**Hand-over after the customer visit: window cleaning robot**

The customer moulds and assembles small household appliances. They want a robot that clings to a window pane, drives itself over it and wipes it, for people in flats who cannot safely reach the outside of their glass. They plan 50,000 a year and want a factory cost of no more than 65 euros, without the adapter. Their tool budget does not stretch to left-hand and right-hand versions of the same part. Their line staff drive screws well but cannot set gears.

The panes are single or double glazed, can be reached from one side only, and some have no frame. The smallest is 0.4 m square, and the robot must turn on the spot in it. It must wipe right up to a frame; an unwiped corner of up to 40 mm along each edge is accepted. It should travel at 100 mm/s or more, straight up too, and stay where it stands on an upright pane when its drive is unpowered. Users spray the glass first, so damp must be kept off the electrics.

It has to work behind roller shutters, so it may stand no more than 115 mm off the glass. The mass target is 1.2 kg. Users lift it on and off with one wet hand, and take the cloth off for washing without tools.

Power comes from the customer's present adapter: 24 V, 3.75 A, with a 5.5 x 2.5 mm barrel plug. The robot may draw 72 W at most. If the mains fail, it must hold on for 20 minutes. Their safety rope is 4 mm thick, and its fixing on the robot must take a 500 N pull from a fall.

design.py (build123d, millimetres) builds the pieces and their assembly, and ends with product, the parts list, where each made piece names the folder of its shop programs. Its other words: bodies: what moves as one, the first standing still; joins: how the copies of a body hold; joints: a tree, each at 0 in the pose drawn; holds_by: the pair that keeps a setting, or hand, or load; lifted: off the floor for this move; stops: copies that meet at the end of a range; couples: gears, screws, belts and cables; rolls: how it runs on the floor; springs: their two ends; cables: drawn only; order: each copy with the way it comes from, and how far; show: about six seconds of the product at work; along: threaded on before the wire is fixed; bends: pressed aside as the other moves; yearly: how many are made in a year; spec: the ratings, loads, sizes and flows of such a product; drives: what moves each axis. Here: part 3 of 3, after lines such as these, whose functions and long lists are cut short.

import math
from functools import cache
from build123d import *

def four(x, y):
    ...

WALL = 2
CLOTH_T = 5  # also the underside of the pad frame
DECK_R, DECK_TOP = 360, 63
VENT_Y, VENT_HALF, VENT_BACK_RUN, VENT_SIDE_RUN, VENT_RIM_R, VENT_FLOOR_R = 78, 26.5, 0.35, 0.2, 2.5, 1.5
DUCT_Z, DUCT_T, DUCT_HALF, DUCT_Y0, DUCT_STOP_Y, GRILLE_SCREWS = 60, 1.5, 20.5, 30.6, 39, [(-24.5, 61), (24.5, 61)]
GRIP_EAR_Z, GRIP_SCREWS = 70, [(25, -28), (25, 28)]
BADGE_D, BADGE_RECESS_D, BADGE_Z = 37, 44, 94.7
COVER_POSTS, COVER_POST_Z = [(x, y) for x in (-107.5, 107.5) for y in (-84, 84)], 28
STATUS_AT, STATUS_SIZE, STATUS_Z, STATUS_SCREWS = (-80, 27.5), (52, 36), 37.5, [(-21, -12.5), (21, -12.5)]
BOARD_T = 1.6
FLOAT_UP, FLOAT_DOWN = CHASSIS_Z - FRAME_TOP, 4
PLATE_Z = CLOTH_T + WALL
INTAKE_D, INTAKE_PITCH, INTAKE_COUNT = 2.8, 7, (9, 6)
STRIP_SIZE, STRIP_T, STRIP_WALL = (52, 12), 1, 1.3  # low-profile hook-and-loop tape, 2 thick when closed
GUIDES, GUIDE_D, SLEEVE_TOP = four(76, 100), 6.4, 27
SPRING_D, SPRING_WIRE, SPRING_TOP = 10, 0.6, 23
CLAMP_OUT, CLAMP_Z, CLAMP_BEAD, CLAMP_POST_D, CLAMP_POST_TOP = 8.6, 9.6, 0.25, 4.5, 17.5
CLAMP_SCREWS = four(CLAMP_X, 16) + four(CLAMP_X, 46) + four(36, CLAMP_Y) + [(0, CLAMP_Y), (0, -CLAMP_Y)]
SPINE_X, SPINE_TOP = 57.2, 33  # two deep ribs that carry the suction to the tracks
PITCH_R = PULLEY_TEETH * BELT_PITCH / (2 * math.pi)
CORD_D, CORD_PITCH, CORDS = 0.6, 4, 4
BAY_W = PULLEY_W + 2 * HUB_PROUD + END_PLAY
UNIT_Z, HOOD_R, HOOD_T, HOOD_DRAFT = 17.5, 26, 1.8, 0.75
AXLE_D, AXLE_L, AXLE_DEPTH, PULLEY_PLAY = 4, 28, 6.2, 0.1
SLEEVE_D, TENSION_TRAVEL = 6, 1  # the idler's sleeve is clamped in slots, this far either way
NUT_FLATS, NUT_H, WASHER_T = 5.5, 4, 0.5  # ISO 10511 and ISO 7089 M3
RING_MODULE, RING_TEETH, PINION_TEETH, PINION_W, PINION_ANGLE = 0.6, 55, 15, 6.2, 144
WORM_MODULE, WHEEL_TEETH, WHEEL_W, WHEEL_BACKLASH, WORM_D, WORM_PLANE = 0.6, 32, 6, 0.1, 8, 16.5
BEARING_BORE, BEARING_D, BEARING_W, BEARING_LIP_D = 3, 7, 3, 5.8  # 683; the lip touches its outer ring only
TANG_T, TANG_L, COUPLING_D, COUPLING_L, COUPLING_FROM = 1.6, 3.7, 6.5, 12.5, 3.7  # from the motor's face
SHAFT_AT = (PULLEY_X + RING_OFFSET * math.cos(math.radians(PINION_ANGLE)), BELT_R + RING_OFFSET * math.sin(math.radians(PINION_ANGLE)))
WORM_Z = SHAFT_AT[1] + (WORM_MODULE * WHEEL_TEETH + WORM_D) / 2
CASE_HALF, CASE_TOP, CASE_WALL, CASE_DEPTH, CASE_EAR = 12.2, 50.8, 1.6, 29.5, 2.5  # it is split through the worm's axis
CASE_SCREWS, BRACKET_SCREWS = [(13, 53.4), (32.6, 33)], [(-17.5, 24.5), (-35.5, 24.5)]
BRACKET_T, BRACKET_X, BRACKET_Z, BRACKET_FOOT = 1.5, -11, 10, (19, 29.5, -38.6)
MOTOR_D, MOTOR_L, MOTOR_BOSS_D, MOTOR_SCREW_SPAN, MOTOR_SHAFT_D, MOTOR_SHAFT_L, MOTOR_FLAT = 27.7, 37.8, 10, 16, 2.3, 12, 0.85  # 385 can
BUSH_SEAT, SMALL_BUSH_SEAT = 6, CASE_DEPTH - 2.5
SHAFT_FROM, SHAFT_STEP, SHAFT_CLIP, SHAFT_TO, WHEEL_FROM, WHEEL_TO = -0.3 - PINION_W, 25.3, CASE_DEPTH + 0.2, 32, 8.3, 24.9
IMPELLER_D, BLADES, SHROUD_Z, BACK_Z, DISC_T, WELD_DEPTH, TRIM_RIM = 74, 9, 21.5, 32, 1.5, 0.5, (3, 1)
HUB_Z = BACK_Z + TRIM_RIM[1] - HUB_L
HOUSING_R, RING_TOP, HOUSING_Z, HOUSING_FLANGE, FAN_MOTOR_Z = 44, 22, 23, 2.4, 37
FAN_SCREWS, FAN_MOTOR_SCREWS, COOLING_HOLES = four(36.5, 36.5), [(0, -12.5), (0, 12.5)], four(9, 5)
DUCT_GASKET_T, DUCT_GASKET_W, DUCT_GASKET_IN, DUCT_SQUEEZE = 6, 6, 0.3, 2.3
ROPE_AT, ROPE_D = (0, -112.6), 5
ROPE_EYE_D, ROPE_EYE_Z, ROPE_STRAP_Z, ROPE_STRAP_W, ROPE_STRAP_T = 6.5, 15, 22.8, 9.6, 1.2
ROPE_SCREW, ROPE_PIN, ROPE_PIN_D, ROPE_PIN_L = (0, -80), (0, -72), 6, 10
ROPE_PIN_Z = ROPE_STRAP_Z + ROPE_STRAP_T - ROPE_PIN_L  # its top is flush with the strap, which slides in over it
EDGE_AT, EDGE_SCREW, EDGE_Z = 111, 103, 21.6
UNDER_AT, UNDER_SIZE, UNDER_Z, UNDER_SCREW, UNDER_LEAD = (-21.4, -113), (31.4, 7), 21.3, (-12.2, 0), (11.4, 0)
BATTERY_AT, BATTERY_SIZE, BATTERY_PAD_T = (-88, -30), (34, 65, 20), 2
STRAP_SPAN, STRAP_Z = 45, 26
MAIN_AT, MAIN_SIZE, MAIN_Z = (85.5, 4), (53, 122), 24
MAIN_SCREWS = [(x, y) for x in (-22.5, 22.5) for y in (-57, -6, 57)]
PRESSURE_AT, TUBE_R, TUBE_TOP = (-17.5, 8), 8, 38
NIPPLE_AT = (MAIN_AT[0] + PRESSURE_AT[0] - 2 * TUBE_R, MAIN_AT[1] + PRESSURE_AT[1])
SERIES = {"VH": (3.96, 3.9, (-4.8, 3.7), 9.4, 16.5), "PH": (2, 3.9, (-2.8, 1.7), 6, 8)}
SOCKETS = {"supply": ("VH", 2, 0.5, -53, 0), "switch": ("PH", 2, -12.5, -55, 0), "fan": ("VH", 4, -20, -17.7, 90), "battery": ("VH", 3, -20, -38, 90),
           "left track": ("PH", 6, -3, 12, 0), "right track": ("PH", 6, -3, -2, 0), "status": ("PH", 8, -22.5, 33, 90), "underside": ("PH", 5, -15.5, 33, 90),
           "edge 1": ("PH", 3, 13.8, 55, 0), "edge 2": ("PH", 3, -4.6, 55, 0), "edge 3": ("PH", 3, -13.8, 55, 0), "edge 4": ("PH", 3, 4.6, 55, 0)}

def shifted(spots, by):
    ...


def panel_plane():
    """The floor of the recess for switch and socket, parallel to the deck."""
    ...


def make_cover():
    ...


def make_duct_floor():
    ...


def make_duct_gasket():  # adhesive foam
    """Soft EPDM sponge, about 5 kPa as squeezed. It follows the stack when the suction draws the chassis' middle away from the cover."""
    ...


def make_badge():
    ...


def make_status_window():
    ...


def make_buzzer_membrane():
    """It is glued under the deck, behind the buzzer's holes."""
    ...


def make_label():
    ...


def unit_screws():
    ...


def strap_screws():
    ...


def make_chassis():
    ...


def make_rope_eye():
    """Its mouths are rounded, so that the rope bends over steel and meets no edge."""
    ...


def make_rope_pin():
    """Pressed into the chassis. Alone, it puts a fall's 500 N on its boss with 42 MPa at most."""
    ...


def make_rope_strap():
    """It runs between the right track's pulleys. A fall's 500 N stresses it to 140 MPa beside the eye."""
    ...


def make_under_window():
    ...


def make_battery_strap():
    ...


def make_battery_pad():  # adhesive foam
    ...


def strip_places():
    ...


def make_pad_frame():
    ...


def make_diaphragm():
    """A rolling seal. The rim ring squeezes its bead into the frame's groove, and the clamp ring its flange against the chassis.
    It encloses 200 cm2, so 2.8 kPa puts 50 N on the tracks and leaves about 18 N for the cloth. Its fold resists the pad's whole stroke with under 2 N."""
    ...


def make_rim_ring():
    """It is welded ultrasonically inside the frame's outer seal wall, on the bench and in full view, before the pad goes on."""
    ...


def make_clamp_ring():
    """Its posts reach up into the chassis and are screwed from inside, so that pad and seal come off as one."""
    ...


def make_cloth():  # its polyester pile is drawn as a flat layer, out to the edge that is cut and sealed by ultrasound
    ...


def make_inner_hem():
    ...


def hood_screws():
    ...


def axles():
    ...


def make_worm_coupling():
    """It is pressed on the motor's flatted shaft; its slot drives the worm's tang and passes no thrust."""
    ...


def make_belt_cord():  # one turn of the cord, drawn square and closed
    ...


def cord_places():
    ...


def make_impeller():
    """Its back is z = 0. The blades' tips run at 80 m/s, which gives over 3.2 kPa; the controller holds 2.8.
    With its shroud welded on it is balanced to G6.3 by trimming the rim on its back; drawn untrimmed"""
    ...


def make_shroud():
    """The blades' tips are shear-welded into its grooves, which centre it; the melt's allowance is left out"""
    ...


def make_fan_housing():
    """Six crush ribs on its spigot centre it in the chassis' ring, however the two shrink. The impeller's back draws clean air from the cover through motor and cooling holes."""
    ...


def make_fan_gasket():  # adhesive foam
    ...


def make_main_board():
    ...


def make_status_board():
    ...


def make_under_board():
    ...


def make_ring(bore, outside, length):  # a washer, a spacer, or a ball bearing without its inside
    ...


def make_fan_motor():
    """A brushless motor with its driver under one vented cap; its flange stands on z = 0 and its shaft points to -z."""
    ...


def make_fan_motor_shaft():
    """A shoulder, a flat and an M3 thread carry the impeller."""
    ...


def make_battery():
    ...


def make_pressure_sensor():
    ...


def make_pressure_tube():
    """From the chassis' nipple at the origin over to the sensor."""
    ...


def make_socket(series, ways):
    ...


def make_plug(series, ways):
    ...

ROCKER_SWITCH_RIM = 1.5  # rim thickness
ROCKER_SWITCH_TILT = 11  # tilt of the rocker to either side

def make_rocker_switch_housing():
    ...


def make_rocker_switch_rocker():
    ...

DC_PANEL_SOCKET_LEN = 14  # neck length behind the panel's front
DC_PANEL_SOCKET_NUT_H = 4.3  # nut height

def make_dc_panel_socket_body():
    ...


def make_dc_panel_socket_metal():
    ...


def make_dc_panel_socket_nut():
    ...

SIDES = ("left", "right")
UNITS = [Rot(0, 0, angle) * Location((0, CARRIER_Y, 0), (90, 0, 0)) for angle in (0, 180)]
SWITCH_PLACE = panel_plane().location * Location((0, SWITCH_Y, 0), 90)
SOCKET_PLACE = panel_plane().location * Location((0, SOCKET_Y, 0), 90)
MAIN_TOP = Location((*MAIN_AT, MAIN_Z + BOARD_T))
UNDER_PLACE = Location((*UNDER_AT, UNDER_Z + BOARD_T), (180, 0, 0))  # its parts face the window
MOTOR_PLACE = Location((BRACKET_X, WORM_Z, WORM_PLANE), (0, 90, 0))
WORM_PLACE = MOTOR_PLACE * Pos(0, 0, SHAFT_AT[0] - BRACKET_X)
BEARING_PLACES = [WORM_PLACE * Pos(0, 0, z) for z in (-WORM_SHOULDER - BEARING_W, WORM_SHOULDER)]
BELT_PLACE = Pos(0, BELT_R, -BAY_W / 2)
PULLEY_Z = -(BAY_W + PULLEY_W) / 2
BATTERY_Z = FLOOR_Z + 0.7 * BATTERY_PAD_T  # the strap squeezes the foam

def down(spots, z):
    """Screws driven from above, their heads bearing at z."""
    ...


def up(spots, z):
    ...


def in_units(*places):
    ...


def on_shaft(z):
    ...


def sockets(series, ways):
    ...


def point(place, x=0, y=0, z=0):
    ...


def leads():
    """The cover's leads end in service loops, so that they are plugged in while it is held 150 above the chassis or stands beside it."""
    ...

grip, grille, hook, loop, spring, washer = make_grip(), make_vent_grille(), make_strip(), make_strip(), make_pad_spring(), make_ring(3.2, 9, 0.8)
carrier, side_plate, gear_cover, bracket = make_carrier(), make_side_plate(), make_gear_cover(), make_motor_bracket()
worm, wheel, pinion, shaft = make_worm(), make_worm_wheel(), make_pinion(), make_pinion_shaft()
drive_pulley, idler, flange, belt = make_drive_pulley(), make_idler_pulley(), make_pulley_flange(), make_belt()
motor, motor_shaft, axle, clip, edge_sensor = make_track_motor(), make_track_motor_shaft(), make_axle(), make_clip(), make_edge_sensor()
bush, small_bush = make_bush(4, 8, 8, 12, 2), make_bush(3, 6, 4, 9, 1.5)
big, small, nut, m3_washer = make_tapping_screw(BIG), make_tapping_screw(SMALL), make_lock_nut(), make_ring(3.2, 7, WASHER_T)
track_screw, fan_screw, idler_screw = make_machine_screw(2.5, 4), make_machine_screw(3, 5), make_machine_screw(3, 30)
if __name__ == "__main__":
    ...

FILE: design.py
    duct_floor, duct_gasket, coupling, cord = make_duct_floor(), make_duct_gasket(), make_worm_coupling(), make_belt_cord()
    bearing, sleeve = make_ring(BEARING_BORE, BEARING_D, BEARING_W), make_ring(3.2, SLEEVE_D, BAY_W)
    socket, plug = ({row[:2]: make(*row[:2]) for row in SOCKETS.values()} for make in (make_socket, make_plug))
    assembly = Compound(children=[
        Location() * make_chassis(),  # Chassis-1
        Location() * make_cover(),  # Cover-1
        *[Rot(0, 0, a) * grip for a in (0, 180)],  # Grip
        *[Rot(0, 0, a) * grille for a in (0, 180)],  # Vent grille
        *[Rot(0, 0, a) * duct_floor for a in (0, 180)],  # Duct floor
        *[Location((0, 0, DUCT_Z - DUCT_T - DUCT_GASKET_T), a) * duct_gasket for a in (0, 180)],  # Duct gasket
        Location((0, 0, BADGE_Z)) * make_badge(),  # Badge-1
        Location() * make_status_window(),  # Status window-1
        Location() * make_label(),  # Warning label-1
        Location() * make_buzzer_membrane(),  # Buzzer membrane-1
        Location() * make_under_window(),  # Underside window-1
        Location((*ROPE_AT, ROPE_EYE_Z)) * make_rope_eye(),  # Rope eye-1
        Location((0, 0, ROPE_STRAP_Z)) * make_rope_strap(),  # Rope strap-1
        Location((*ROPE_PIN, ROPE_PIN_Z)) * make_rope_pin(),  # Rope pin-1
        SWITCH_PLACE * make_rocker_switch_housing(),  # Power switch-1
        SWITCH_PLACE * make_rocker_switch_rocker(),  # Switch rocker-1
        SOCKET_PLACE * make_dc_panel_socket_body(),  # DC socket-1
        SOCKET_PLACE * make_dc_panel_socket_metal(),  # DC socket contacts-1
        SOCKET_PLACE * make_dc_panel_socket_nut(),  # DC socket nut-1
        Location() * make_pad_frame(),  # Pad frame-1
        Location() * make_diaphragm(),  # Diaphragm-1
        Location() * make_rim_ring(),  # Rim ring-1
        Location() * make_clamp_ring(),  # Clamp ring-1
        *[place * spring for place in down(GUIDES, PLATE_Z)],  # Pad spring
        *[place * washer for place in down(GUIDES, SLEEVE_TOP + FLOAT_DOWN)],  # Stop washer
        *[place * Pos(0, 0, STRIP_T) * hook for place in strip_places()],  # Hook strip
        *[place * loop for place in strip_places()],  # Loop strip
        Location() * make_cloth(),  # Cloth-1
        Location() * make_inner_hem(),  # Inner hem-1
        *[unit * carrier for unit in UNITS],  # Track carrier
        *[unit * side_plate for unit in UNITS],  # Side plate
        *[unit * gear_cover for unit in UNITS],  # Gear cover
        *[unit * bracket for unit in UNITS],  # Motor bracket
        *[place * motor for place in in_units(MOTOR_PLACE)],  # Track motor
        *[place * motor_shaft for place in in_units(MOTOR_PLACE)],  # Track motor shaft
        *[place * worm for place in in_units(WORM_PLACE)],  # Worm
        *[place * coupling for place in in_units(MOTOR_PLACE * Pos(0, 0, COUPLING_FROM))],  # Worm coupling
        *[place * bearing for place in in_units(*BEARING_PLACES)],  # Worm bearing
        *[place * wheel for place in on_shaft(0)],  # Worm wheel
        *[place * shaft for place in on_shaft(0)],  # Pinion shaft
        *[place * pinion for place in on_shaft(SHAFT_FROM)],  # Pinion
        *[place * clip for place in on_shaft(SHAFT_CLIP + 0.02)],  # E-clip
        *[place * bush for place in in_units(*down([SHAFT_AT], BUSH_SEAT))],  # Carrier bush
        *[place * small_bush for place in in_units(*up([SHAFT_AT], SMALL_BUSH_SEAT))],  # Cover bush
        *[place * axle for place in in_units(*down(axles()[:1], AXLE_DEPTH - AXLE_L))],  # Axle
        *[place * sleeve for place in in_units(*down(axles()[1:], -BAY_W))],  # Idler sleeve
        *[place * m3_washer for place in in_units(*up(axles()[1:], -BAY_W - HOOD_T))],  # Idler washer
        *[place * idler_screw for place in in_units(*up(axles()[1:], -BAY_W - HOOD_T - WASHER_T))],  # Idler screw
        *[place * nut for place in in_units(*down(axles()[1:], WALL))],  # Idler nut
        *[place * drive_pulley for place in in_units(*down(axles()[:1], PULLEY_Z))],  # Drive pulley
        *[place * idler for place in in_units(*down(axles()[1:], PULLEY_Z))],  # Idler pulley
        *[place * flange for place in in_units(*down(axles(), PULLEY_Z))],  # Pulley flange
        *[place * belt for place in in_units(BELT_PLACE)],  # Track belt
        *[place * cord for place in in_units(*[BELT_PLACE * turn for turn in cord_places()])],  # Belt cord
        Location() * make_fan_housing(),  # Fan housing-1
        Location((0, 0, RING_TOP)) * make_fan_gasket(),  # Fan gasket-1
        Location((0, 0, FAN_MOTOR_Z)) * make_fan_motor(),  # Fan motor-1
        Location((0, 0, FAN_MOTOR_Z)) * make_fan_motor_shaft(),  # Fan motor shaft-1
        Location((0, 0, BACK_Z)) * make_impeller(),  # Impeller-1
        Location() * make_shroud(),  # Impeller shroud-1
        Location((0, 0, HUB_Z - WASHER_T)) * m3_washer,  # Impeller washer-1
        Location((0, 0, HUB_Z - WASHER_T), (180, 0, 0)) * nut,  # Impeller nut-1
        Location((*BATTERY_AT, BATTERY_Z - 0.85 * BATTERY_PAD_T)) * make_battery_pad(),  # Battery pad-1
        Location((*BATTERY_AT, BATTERY_Z)) * make_battery(),  # Battery-1
        Location((*BATTERY_AT, 0)) * make_battery_strap(),  # Battery strap-1
        *[Location((x, y, EDGE_Z), math.degrees(math.atan2(y, x))) * edge_sensor for x, y in four(EDGE_AT, EDGE_AT)],  # Laser edge sensor
        Location((*MAIN_AT, MAIN_Z)) * make_main_board(),  # Main board-1
        Location((*STATUS_AT, STATUS_Z)) * make_status_board(),  # Status board-1
        UNDER_PLACE * make_under_board(),  # Underside board-1
        MAIN_TOP * Location(PRESSURE_AT) * make_pressure_sensor(),  # Pressure sensor-1
        Location(NIPPLE_AT) * make_pressure_tube(),  # Pressure tube-1
        *[place * socket["VH", 2] for place in sockets("VH", 2)],  # Power socket
        *[place * plug["VH", 2] for place in sockets("VH", 2)],  # Power plug
        *[place * socket["PH", 2] for place in sockets("PH", 2)],  # Switch socket
        *[place * plug["PH", 2] for place in sockets("PH", 2)],  # Switch plug
        *[place * socket["VH", 4] for place in sockets("VH", 4)],  # Fan socket
        *[place * plug["VH", 4] for place in sockets("VH", 4)],  # Fan plug
        *[place * socket["VH", 3] for place in sockets("VH", 3)],  # Battery socket
        *[place * plug["VH", 3] for place in sockets("VH", 3)],  # Battery plug
        *[place * socket["PH", 6] for place in sockets("PH", 6)],  # Track socket
        *[place * plug["PH", 6] for place in sockets("PH", 6)],  # Track plug
        *[place * socket["PH", 8] for place in sockets("PH", 8)],  # Status socket
        *[place * plug["PH", 8] for place in sockets("PH", 8)],  # Status plug
        *[place * socket["PH", 5] for place in sockets("PH", 5)],  # Underside socket
        *[place * plug["PH", 5] for place in sockets("PH", 5)],  # Underside plug
        *[place * socket["PH", 3] for place in sockets("PH", 3)],  # Sensor socket
        *[place * plug["PH", 3] for place in sockets("PH", 3)],  # Sensor plug
        *[place * big for place in up(COVER_POSTS, COVER_POST_Z - WALL)],  # Cover screw
        *[place * big for place in up(unit_screws(), UNIT_Z - WALL)],  # Track unit screw
        *[place * big for place in in_units(*up(hood_screws(), -BAY_W - HOOD_T))],  # Side plate screw

        *[place * big for place in down(FAN_SCREWS, HOUSING_Z + HOUSING_FLANGE)],  # Fan housing screw
        *[place * big for place in down(GUIDES, SLEEVE_TOP + FLOAT_DOWN + 0.8)],  # Stop screw
        Location((*ROPE_SCREW, ROPE_STRAP_Z + ROPE_STRAP_T)) * big,  # Rope strap screw-1
        *[place * small for place in down(CLAMP_SCREWS, CLAMP_POST_TOP + WALL)],  # Clamp ring screw
        *[place * small for place in up(four(*GRIP_SCREWS[1]), GRIP_EAR_Z - 1.8)],  # Grip screw
        *[place * small for place in up(four(*GRILLE_SCREWS[1]), DUCT_Z - DUCT_T)],  # Grille screw
        *[place * small for place in in_units(*down(CASE_SCREWS, WORM_PLANE + CASE_EAR))],  # Gear cover screw
        *[place * small for place in in_units(*down(BRACKET_SCREWS, BRACKET_Z + BRACKET_T))],  # Bracket screw
        *[place * small for place in down(four(EDGE_SCREW, EDGE_SCREW), EDGE_Z + 1.8)],  # Sensor screw
        *[place * small for place in down(strap_screws(), STRAP_Z + 1.6)],  # Strap screw
        *[place * small for place in down(shifted(MAIN_SCREWS, MAIN_AT), MAIN_Z + BOARD_T)],  # Main board screw
        *[place * small for place in up(shifted(STATUS_SCREWS, STATUS_AT), STATUS_Z)],  # Status board screw
        *[place * small for place in down(shifted([UNDER_SCREW], UNDER_AT), UNDER_Z + BOARD_T)],  # Underside board screw
        *[place * track_screw for place in in_units(*[MOTOR_PLACE * Pos(s * MOTOR_SCREW_SPAN / 2, 0, BRACKET_T) for s in (-1, 1)])],  # Track motor screw
        *[place * fan_screw for place in up(FAN_MOTOR_SCREWS, FAN_MOTOR_Z - WALL)],  # Fan motor screw
    ])


# ---------------------------------------------------------------- product
BLACK, BLUE, CLOTH_BLUE = "#1c1d21 plastic", "#159ad6 plastic", "#35b4dc fabric"
UP, DOWN = [0, 0, 1], [0, 0, -1]
TRACK_SPEED = 120  # mm/s
TRACK_TURN = round(math.degrees(TRACK_SPEED / PITCH_R))
FAN_RPM = 21000
CONNECTORS = {"Power": ("VH", 2, 1), "Switch": ("PH", 2, 1), "Fan": ("VH", 4, 1), "Battery": ("VH", 3, 1), "Track": ("PH", 6, 2), "Status": ("PH", 8, 1), "Underside": ("PH", 5, 1), "Sensor": ("PH", 3, 4)}


def copies(name, count, first=1):
    return [f"{name}-{k}" for k in range(first, first + count)]


def made(name, material, finish, **more):
    return {name: {"folder": name.lower().replace(" ", "_"), "material": material, "finish": finish, **more}}


def bought(name, sold_as, material, finish, grams, **more):
    return {name: {"bought": sold_as, "material": material, "finish": finish, "grams": grams, **more}}


def tapped(spots, depth, d=3, pitch=0.5):
    return [{"male": False, "d": d, "pitch": pitch, "from": [x, y, 0], "to": [x, y, depth]} for x, y in spots]


def put(names, way=None, travel=30, **more):
    return {"put": [names] if isinstance(names, str) else names, **({"from": way, "travel": travel} if way else {}), **more}


def track_unit(n, side):
    """Bodies, joints, couples, joins and steps of track unit n."""
    unit, s = UNITS[n - 1], (1, -1)[n - 1]
    one, two = lambda name: f"{name}-{n}", lambda name: copies(name, 2, 2 * n - 1)
    inboard, outboard, ahead = [0, -s, 0], [0, s, 0], [s, 0, 0]
    track, idler, shaft, rotor = (f"{side} {name}" for name in ("track", "idler", "pinion shaft", "motor rotor"))
    flanges, bearings, cords = two("Pulley flange"), two("Worm bearing"), copies("Belt cord", CORDS, CORDS * (n - 1) + 1)
    hinge = lambda name, at, axis: {"name": name, "type": "hinge", "on": "chassis", "moves": name, "at": point(unit, *at), "axis": axis}
    return {
        "bodies": {track: [one("Drive pulley"), flanges[0]], idler: [one("Idler pulley"), flanges[1]],
                   shaft: [one(name) for name in ("Pinion shaft", "Pinion", "Worm wheel", "E-clip")], rotor: [one("Track motor shaft"), one("Worm coupling"), one("Worm")]},
        "joints": [hinge(track, (*axles()[0], -BAY_W / 2), [0, 1, 0]), hinge(idler, (*axles()[1], -BAY_W / 2), [0, 1, 0]),
                   hinge(shaft, (*SHAFT_AT, WORM_PLANE), [0, 1, 0]), hinge(rotor, (BRACKET_X, WORM_Z, WORM_PLANE), [1, 0, 0])],
        "couples": [{"follows": idler, "drive": track, "between": [one("Idler pulley"), one("Drive pulley")], "belt": one("Track belt")},
                    {"follows": shaft, "drive": track, "ratio": RING_TEETH / PINION_TEETH, "between": [one("Pinion"), one("Drive pulley")]},
                    {"follows": rotor, "drive": shaft, "ratio": -WHEEL_TEETH, "between": [one("Worm"), one("Worm wheel")]}],
        "drives": [{"joint": track, "by": [one("Track motor"), one("Track motor shaft")], "rated": 0.37, "peak": 0.9, "speed": TRACK_TURN}],
        "joins": [*[[one(part), one("Track carrier"), "press"] for part in ("Carrier bush", "Axle")], [one("Cover bush"), one("Gear cover"), "press"], [one("Pinion"), one("Pinion shaft"), "press"],
                  [one("Worm coupling"), one("Track motor shaft"), "press"], *[[one("Track belt"), cord, "overmould"] for cord in cords],
                  [flanges[0], one("Drive pulley"), "weld"], [flanges[1], one("Idler pulley"), "weld"], [one("E-clip"), one("Pinion shaft"), "snap"]],
        # The idler is pushed outward with 20 N while its screw is tightened; the gear case is greased before it is shut
        "order": [
            {"group": shaft, "steps": [put(one("Pinion shaft")), put(one("Pinion"), outboard, 10)]},
            {"group": f"{side} belt", "steps": [put(one("Track belt")), put(cords, in_place="wound")]},
            {"group": f"{side} worm gear", "steps": [put(one("Worm")), put(bearings[0], [-s, 0, 0], 15), put(bearings[1], ahead, 15), put(one("Worm wheel"), DOWN, 10)]},
            {"group": f"{side} motor", "steps": [put([one("Track motor"), one("Track motor shaft")]), put(one("Motor bracket"), ahead), put(two("Track motor screw"), ahead), put(one("Worm coupling"), ahead, 20)]},
            {"group": f"{side} gear cover", "steps": [put(one("Gear cover")), put(one("Cover bush"), outboard)]},
            {"group": f"{side} unit", "steps": [
                put(one("Track carrier")), put(one("Carrier bush"), inboard), put([one("Axle"), one("Idler sleeve")], outboard), put(f"@{shaft}", outboard, 60),
                put([one("Drive pulley"), one("Idler pulley")], outboard), put(f"@{side} belt", outboard), put(flanges, outboard), put(one("Side plate"), outboard), put(two("Side plate screw"), outboard),
                put(one("Idler nut"), inboard), put(one("Idler washer"), outboard), put(one("Idler screw"), outboard, 40), put(f"@{side} worm gear", inboard),
                put(f"@{side} motor", inboard, 40), put(two("Bracket screw"), inboard), put(f"@{side} gear cover", inboard), put(two("Gear cover screw"), inboard), put(one("E-clip"), list(-Plane(on_shaft(0)[n - 1]).x_dir), 15)]}]}


TRACKS = [track_unit(n, side) for n, side in enumerate(SIDES, 1)]
both = lambda key: [row for track in TRACKS for row in track[key]]
SWITCH_NAME, SOCKET_NAME = "rectangular rocker switch 15 x 10.5, cut-out 13.5 x 8.5, 1-pole, 3 A", "DC barrel socket, panel 5.5 x 2.5, M12, 24 V 5 A"
MOTOR_NAME = "brushed DC motor 385, 24 V, 9000 rpm, 8 mN m, detent 2 mN m, flatted shaft, with Hall encoder and suppression capacitors"
FAN_MOTOR_NAME = f"brushless DC motor 2212 with driver, 12 to 26 V, 55 W, {FAN_RPM} rpm, ball bearings, PWM input, tacho output, limited to 3 A"
TAPE_NAME = "low-profile hook-and-loop tape 52 x 12, 2 mm closed"
PANEL_OUT = list(panel_plane().z_dir)
SOCKET_COPIES, PLUG_COPIES = ([c for name, (_, _, count) in CONNECTORS.items() for c in copies(f"{name} {half}", count)] for half in ("socket", "plug"))

product = {
    "name": "Tracked window cleaning robot",
    "yearly": 50000,
    "pieces": {
        **made("Chassis", "PC-ABS", BLUE), **made("Cover", "ABS", BLACK), **made("Grip", "ABS", BLUE), **made("Vent grille", "ABS", BLACK), **made("Badge", "ABS", "#101114 plastic"),
        **made("Duct floor", "ABS", BLACK), **made("Duct gasket", "foam", "dark grey foam"), **made("Rope eye", "stainless steel 304", "blackened stainless steel"), **made("Rope strap", "stainless steel 304", "blackened stainless steel"), **made("Rope pin", "stainless steel 304", "stainless steel"),
        **made("Status window", "PC", "#2c3138 translucent plastic"), **made("Underside window", "PC", "#15161a translucent plastic"),
        **made("Pad frame", "ABS", BLACK), **made("Diaphragm", "silicone", "dark grey rubber"), **made("Rim ring", "ABS", BLACK), **made("Clamp ring", "PA6-GF30", BLACK), **made("Pad spring", "stainless steel 304", "stainless steel"),
        **made("Cloth", "fabric", CLOTH_BLUE),
        **made("Track carrier", "PA6-GF30", BLACK), **made("Side plate", "PA6-GF30", BLACK), **made("Gear cover", "PA6-GF30", BLACK), **made("Motor bracket", "galvanised steel DX51D", "zinc steel"),
        **made("Worm", "brass C360", "brass"), **made("Worm coupling", "acetal (POM)", "white plastic"), **made("Worm wheel", "acetal (POM)", "white plastic"), **made("Pinion shaft", "stainless steel 420", "stainless steel"), **made("Pinion", "sintered stainless steel", "stainless steel"),
        **made("Drive pulley", "acetal (POM)", BLACK), **made("Idler pulley", "acetal (POM)", BLACK), **made("Pulley flange", "acetal (POM)", BLACK), **made("Track belt", "rubber EPDM", "#303134 rubber"),
        **made("Fan housing", "PA6-GF30", BLACK), **made("Fan gasket", "foam", "dark grey foam"), **made("Impeller", "PBT-GF30", "light grey plastic"), **made("Impeller shroud", "PBT-GF30", "light grey plastic"),
        **made("Battery pad", "foam", "dark grey foam"), **made("Battery strap", "ABS", BLACK),
        **made("Main board", "FR4", "green"), **made("Status board", "FR4", "green"), **made("Underside board", "FR4", "green"),
        **bought("Warning label", "self-adhesive PET label 51 x 15", "PET", "#25262a plastic", 0.2, flexible=True),
        **bought("Buzzer membrane", "self-adhesive waterproof acoustic membrane, 14 mm, PET film", "PET", "white plastic", 0.1, flexible=True),
        **bought("Power switch", SWITCH_NAME, "pa66", "black plastic", 1.4), **bought("Switch rocker", SWITCH_NAME, "pa66", "black plastic", 0.5),
        **bought("DC socket", SOCKET_NAME, "pa6, glass-filled", "black plastic", 2, threads=[{"male": True, "d": 12, "pitch": 1, "from": [0, 0, -DC_PANEL_SOCKET_LEN], "to": [0, 0, 0]}]),
        **bought("DC socket contacts", SOCKET_NAME, "brass, nickel-plated", "nickel", 0.5),
        **bought("DC socket nut", SOCKET_NAME, "brass, nickel-plated", "nickel", 2.1, threads=[{"male": False, "d": 12, "pitch": 1, "from": [0, 0, -WALL - DC_PANEL_SOCKET_NUT_H], "to": [0, 0, -WALL]}]),
        **bought("Stop washer", "large or penny washer ISO7093 M3, 9 x 0.8, zinc steel", "steel", "zinc steel", 0.35),
        **bought("Hook strip", TAPE_NAME, "nylon fabric", "black fabric", 0.3), **bought("Loop strip", TAPE_NAME, "nylon fabric", CLOTH_BLUE, 0.2),
        **bought("Belt cord", "aramid tension cord 0.6 mm", "aramid fabric", "#c9b458 fabric", 0.2), **bought("Idler sleeve", "round spacer 3.2 x 6 x 20, stainless steel", "stainless steel", "stainless steel", 3.2),
        # The inner hem is overlock stitching round the cloth's opening, drawn as one solid band
        **bought("Inner hem", "polyester overlock thread, inner seam", "polyester fabric", "#2b93d8 fabric", 1),
        **bought("Track motor", MOTOR_NAME, "steel", "zinc steel", 75, threads=tapped([(s * MOTOR_SCREW_SPAN / 2, 0) for s in (-1, 1)], -3.5, 2.5, 0.45)), **bought("Track motor shaft", MOTOR_NAME, "steel", "steel", 3),
        **bought("Fan motor", FAN_MOTOR_NAME, "steel", "zinc steel", 68, threads=tapped(FAN_MOTOR_SCREWS, 4)),
        **bought("Fan motor shaft", FAN_MOTOR_NAME, "stainless steel", "stainless steel", 6, threads=[{"male": True, "d": 3, "pitch": 0.5, "from": [0, 0, HUB_Z - FAN_MOTOR_Z - 5.7], "to": [0, 0, HUB_Z - FAN_MOTOR_Z + 0.3]}]),
        **bought("Carrier bush", "flanged sintered bush 4 x 8 x 8, flange 12 x 2", "sintered bronze SINT-A50, oil-soaked", "bronze, brass-coloured", 2.8),
        **bought("Cover bush", "flanged sintered bush 3 x 6 x 4, flange 9 x 1.5", "sintered bronze SINT-A50, oil-soaked", "bronze, brass-coloured", 0.9),
        **bought("Battery", "lithium polymer battery pack 4S, 14.8 V 1.0 Ah, with protection and balancing board and thermistor", "lithium polymer", "#2050c0 plastic", 86),
        **bought("Laser edge sensor", "laser edge sensor module 3.3 V, class 1, barrel 7 mm", "PC", "black plastic", 2),
        **bought("Pressure sensor", "pressure sensor XGZP6859D, 3.3 V, -10 to 0 kPa, I2C", "PPS", "black plastic", 0.4),
        **bought("Pressure tube", "silicone tube 4.5 x 2.7", "silicone", "white rubber", 0.6, tube=4.5),
        **{f"{name} {half}": {"bought": f"JST {series} connector, {ways}-way, {10 if series == 'VH' else 2} A, keyed", "material": "pa66", "finish": "white plastic", "grams": round(ways * SERIES[series][0] / 14, 1)}
           for name, (series, ways, _) in CONNECTORS.items() for half in ("socket", "plug")},
        **{f"{name} screw": {"bought": "TAPPING 2.9x9.5", "finish": "blackened steel"} for name in ("Cover", "Track unit", "Side plate", "Fan housing", "Stop", "Rope strap")},
        **{f"{name} screw": {"bought": "TAPPING 2.2x8"} for name in ("Clamp ring", "Grip", "Grille", "Gear cover", "Bracket", "Sensor", "Strap", "Main board", "Status board", "Underside board")},
        # The motors' screws carry a nylon locking patch
        "Track motor screw": {"bought": "ISO7045 M2.5x4"}, "Fan motor screw": {"bought": "ISO7045 M3x5"}, "Idler screw": {"bought": "ISO7045 M3x30"},
        **{f"{name} {part}": {"bought": size, "finish": "stainless steel"} for name in ("Idler", "Impeller") for part, size in (("nut", "ISO10511 M3"), ("washer", "ISO7089 M3"))},
        "Worm bearing": {"bought": "BEARING 683"}, "Axle": {"bought": f"ISO2338 {AXLE_D}x{AXLE_L}", "finish": "stainless steel"}, "E-clip": {"bought": "DIN6799 2.3"}},
    "bodies": {"chassis": ["Chassis-1"],
               "pad": ["Pad frame-1", "Rim ring-1", "Cloth-1", "Inner hem-1", *copies("Hook strip", 8), *copies("Loop strip", 8), *copies("Stop washer", 4), *copies("Stop screw", 4)],
               **TRACKS[0]["bodies"], **TRACKS[1]["bodies"],
               "fan": ["Fan motor shaft-1", "Impeller-1", "Impeller shroud-1", "Impeller washer-1", "Impeller nut-1"], "rocker": ["Switch rocker-1"]},
    "joins": both("joins") + [
        *[[name, "Cover-1", "glue"] for name in ("Badge-1", "Status window-1", "Warning label-1", "Buzzer membrane-1")], ["Underside window-1", "Chassis-1", "glue"], ["Battery pad-1", "Chassis-1", "glue"], ["Fan gasket-1", "Chassis-1", "glue"],
        ["Power switch-1", "Cover-1", "snap"], ["Impeller shroud-1", "Impeller-1", "weld"], ["Rim ring-1", "Pad frame-1", "weld"], ["Rope eye-1", "Chassis-1", "press"], ["Rope pin-1", "Chassis-1", "press"],
        *[[f"Duct gasket-{k}", f"Duct floor-{k}", "glue"] for k in (1, 2)],
        # The loop strips hook into the hook strips, and the cloth peels off by hand: the two halves only touch here
        *[[name, "Pad frame-1", "glue"] for name in copies("Hook strip", 8)], *[[name, "Cloth-1", "sew"] for name in ["Inner hem-1", *copies("Loop strip", 8)]],
        *[[name, "Main board-1", "solder"] for name in ["Pressure sensor-1", *SOCKET_COPIES]], ["Pressure tube-1", "Chassis-1", "press"], ["Pressure tube-1", "Pressure sensor-1", "press"]],
    "joints": both("joints") + [
        {"name": "fan", "type": "hinge", "on": "chassis", "moves": "fan", "at": [0, 0, FAN_MOTOR_Z], "axis": UP},
        {"name": "pad float", "type": "slide", "on": "chassis", "moves": "pad", "at": [0, 0, SPRING_TOP], "axis": UP, "range": [-FLOAT_DOWN, FLOAT_UP], "lifted": True},
        {"name": "power switch", "type": "hinge", "on": "chassis", "moves": "rocker", "at": point(SWITCH_PLACE, z=ROCKER_SWITCH_RIM / 2), "axis": list(-panel_plane().x_dir), "range": [0, 2 * ROCKER_SWITCH_TILT],
         "holds_by": ["Switch rocker-1", "Power switch-1"]}],
    "stops": [{"joint": "pad float", "at": -FLOAT_DOWN, "between": ["Stop washer-1", "Chassis-1"]}, {"joint": "pad float", "at": FLOAT_UP, "between": ["Pad frame-1", "Chassis-1"]}],
    "couples": both("couples"),
    "drives": both("drives") + [{"joint": "fan", "by": ["Fan motor-1", "Fan motor shaft-1"], "rated": 0.02, "peak": 0.026, "speed": FAN_RPM * 6}],
    "springs": [{"copy": name, "from": ["pad", [x, y, PLATE_Z]], "to": ["chassis", [x, y, SPRING_TOP]]} for name, (x, y) in zip(copies("Pad spring", 4), GUIDES)],
    "bends": [["Diaphragm-1", "Pad frame-1"], ["Diaphragm-1", "Rim ring-1"]],  # its bead is clamped between these two and goes with them, while its fold rolls
    "rolls": {"along": [1, 0, 0], "wheels": [["left track", "Drive pulley-1"], ["right track", "Drive pulley-2"], ["left idler", "Idler pulley-1"], ["right idler", "Idler pulley-2"]]},
    # Rails. 24 V, 3.75 A from the outside adapter: DC socket, J1, fuse F1, diode D2. 14.8 V, 3 A from the battery: J4, fuse F2, diode D3.
    # U1, a step-down charger, brings the pack to 16.56 V within 1% at 0.37 A, stops at a tenth of that current, and watches the pack's thermistor itself.
    # The controller pauses the charger while the tracks drive, and takes 4 W off the fan in a hard climb, to stay within 72 W.
    # It starts the tracks only when the pack is full, so that the charge for a mains failure is there.
    # Both supplies meet ahead of transistor Q1, 50 A, which switches the motor rail on softly. The rocker switch (J2) works only its gate, with 5 mA: there is no other stop button.
    # 5 V, 0.3 A from a step-down converter, and 3.3 V from that.
    # On the battery alone the tracks stop, and the fan holds about 2 kPa at 28 W: 26 minutes on a new pack, 21 on one worn to 80%.
    # Fan motor, 2.3 A and 3 A at most: its own driver, J3, red and black for the rail, blue for PWM, yellow for the tacho. It runs at full speed while the controller is in reset.
    # Track motors, 0.4 A and 0.85 A at most: a DRV8870 each, J5 and J6, six cores with the Hall encoder's 3.3 V and two channels.
    # Status board: J7, eight cores. Underside board: J8, five cores. Laser edge sensors: J9 to J12, three cores each. Pressure and inertial sensors: I2C on the main board. No brakes.
    # A lead of several cores is drawn as one round cable, and the pins of plugs and sockets are left out
    "cables": leads(),
    "order": both("order") + [
        {"group": "impeller", "steps": [put("Impeller-1"), put("Impeller shroud-1", DOWN)]},
        {"group": "fan", "steps": [put("Fan housing-1"), put(["Fan motor-1", "Fan motor shaft-1"], UP), put(copies("Fan motor screw", 2), DOWN), put("@impeller", DOWN),
                                   put("Impeller washer-1", DOWN), put("Impeller nut-1", DOWN)]},
        {"group": "main board", "steps": [put("Main board-1"), put(["Pressure sensor-1", *SOCKET_COPIES], UP)]},
        {"group": "seal", "steps": [put("Clamp ring-1"), put("Diaphragm-1", UP)]},
        {"group": "pad", "steps": [put("Pad frame-1"), put("@seal", UP), put("Rim ring-1", UP), put(copies("Pad spring", 4), UP)]},
        *[{"group": f"duct {k}", "steps": [put(f"Duct floor-{k}"), put(f"Duct gasket-{k}", DOWN), put(f"Vent grille-{k}", UP)]} for k in (1, 2)],
        {"group": "cloth", "steps": [put("Cloth-1"), put("Inner hem-1", in_place="threaded"), put(copies("Loop strip", 8), UP)]},
        {"group": "cover", "steps": [
            put("Cover-1"), put("Grip-1", path=[[-6, 0, 0], [0, 0, -70]]), put("Grip-2", path=[[6, 0, 0], [0, 0, -70]]), put(copies("Grip screw", 4), DOWN, 60),
            put("@duct 1", DOWN, 60), put("@duct 2", DOWN, 60), put(copies("Grille screw", 4), DOWN, 60), put(["Badge-1", "Status window-1", "Warning label-1"], UP),
            put(["Power switch-1", "Switch rocker-1"], PANEL_OUT), put(["DC socket-1", "DC socket contacts-1"], PANEL_OUT), put("DC socket nut-1", [-v for v in PANEL_OUT], 40),
            put("Buzzer membrane-1", DOWN), put("Status board-1", DOWN), put(copies("Status board screw", 2), DOWN)]},
        put("Chassis-1"), put("Rope pin-1", UP), put("Underside window-1", UP), put("Underside board-1", UP), put("Underside board screw-1", UP),
        put("@pad", DOWN, 40), put(copies("Clamp ring screw", len(CLAMP_SCREWS)), UP), put(copies("Stop washer", 4), UP), put(copies("Stop screw", 4), UP),
        put("@left unit", UP, 50), put("@right unit", UP, 50), put(copies("Track unit screw", 8), DOWN),
        put("Rope strap-1", path=[[0, 0, ROPE_STRAP_T + 0.2], [0, 64, 0], [0, 0, 40]]), put("Rope strap screw-1", UP, 40), put("Rope eye-1", UP, 40),
        put(copies("Laser edge sensor", 4), UP), put(copies("Sensor screw", 4), UP), put("Fan gasket-1", UP), put("@fan", UP, 50), put(copies("Fan housing screw", 4), UP),
        put("Battery pad-1", UP), put("Battery-1", UP), put("Battery strap-1", UP), put(copies("Strap screw", 2), UP),
        put("@main board", UP), put(copies("Main board screw", 6), UP), put("Pressure tube-1", UP), put(PLUG_COPIES, UP),
        put("@cover", UP, 90), put(copies("Cover screw", 4), DOWN, 40), put(copies("Hook strip", 8), DOWN), put("@cloth", DOWN)],
    "show": [{"move": {"power switch": 2 * ROCKER_SWITCH_TILT}, "seconds": 0.4}, {"move": {"fan": 1440}, "seconds": 0.8},
             {"move": {"roll": 2 * TRACK_SPEED, "fan": 7200}, "seconds": 2, "steady": True}, {"move": {"pad float": FLOAT_UP, "fan": 8640}, "seconds": 0.5},
             {"move": {"roll": 0, "pad float": 0, "fan": 14400}, "seconds": 2, "steady": True}],
    "spec": {"size": [240, 240, 100], "grams": 1200, "volts": 24, "watts": 72, "run_hours": 0.33,
             "loads": [{"on": "Chassis-1", "newtons": 50, "way": DOWN, "at": [SPINE_X, 0, SPINE_TOP]},  # the suction that the diaphragm encloses
                       {"on": "Rope eye-1", "newtons": 500, "way": [0, -1, 0], "at": [*ROPE_AT, ROPE_STRAP_Z]}],  # a fall of 1 m on the rope
             "flows": [{"of": "air", "bar": 0.028, "in": [INTAKE_PITCH, INTAKE_PITCH, CLOTH_T + 1], "out": [0, VENT_Y + 4, DECK_TOP - 2], "bore": 2.5}]},
}
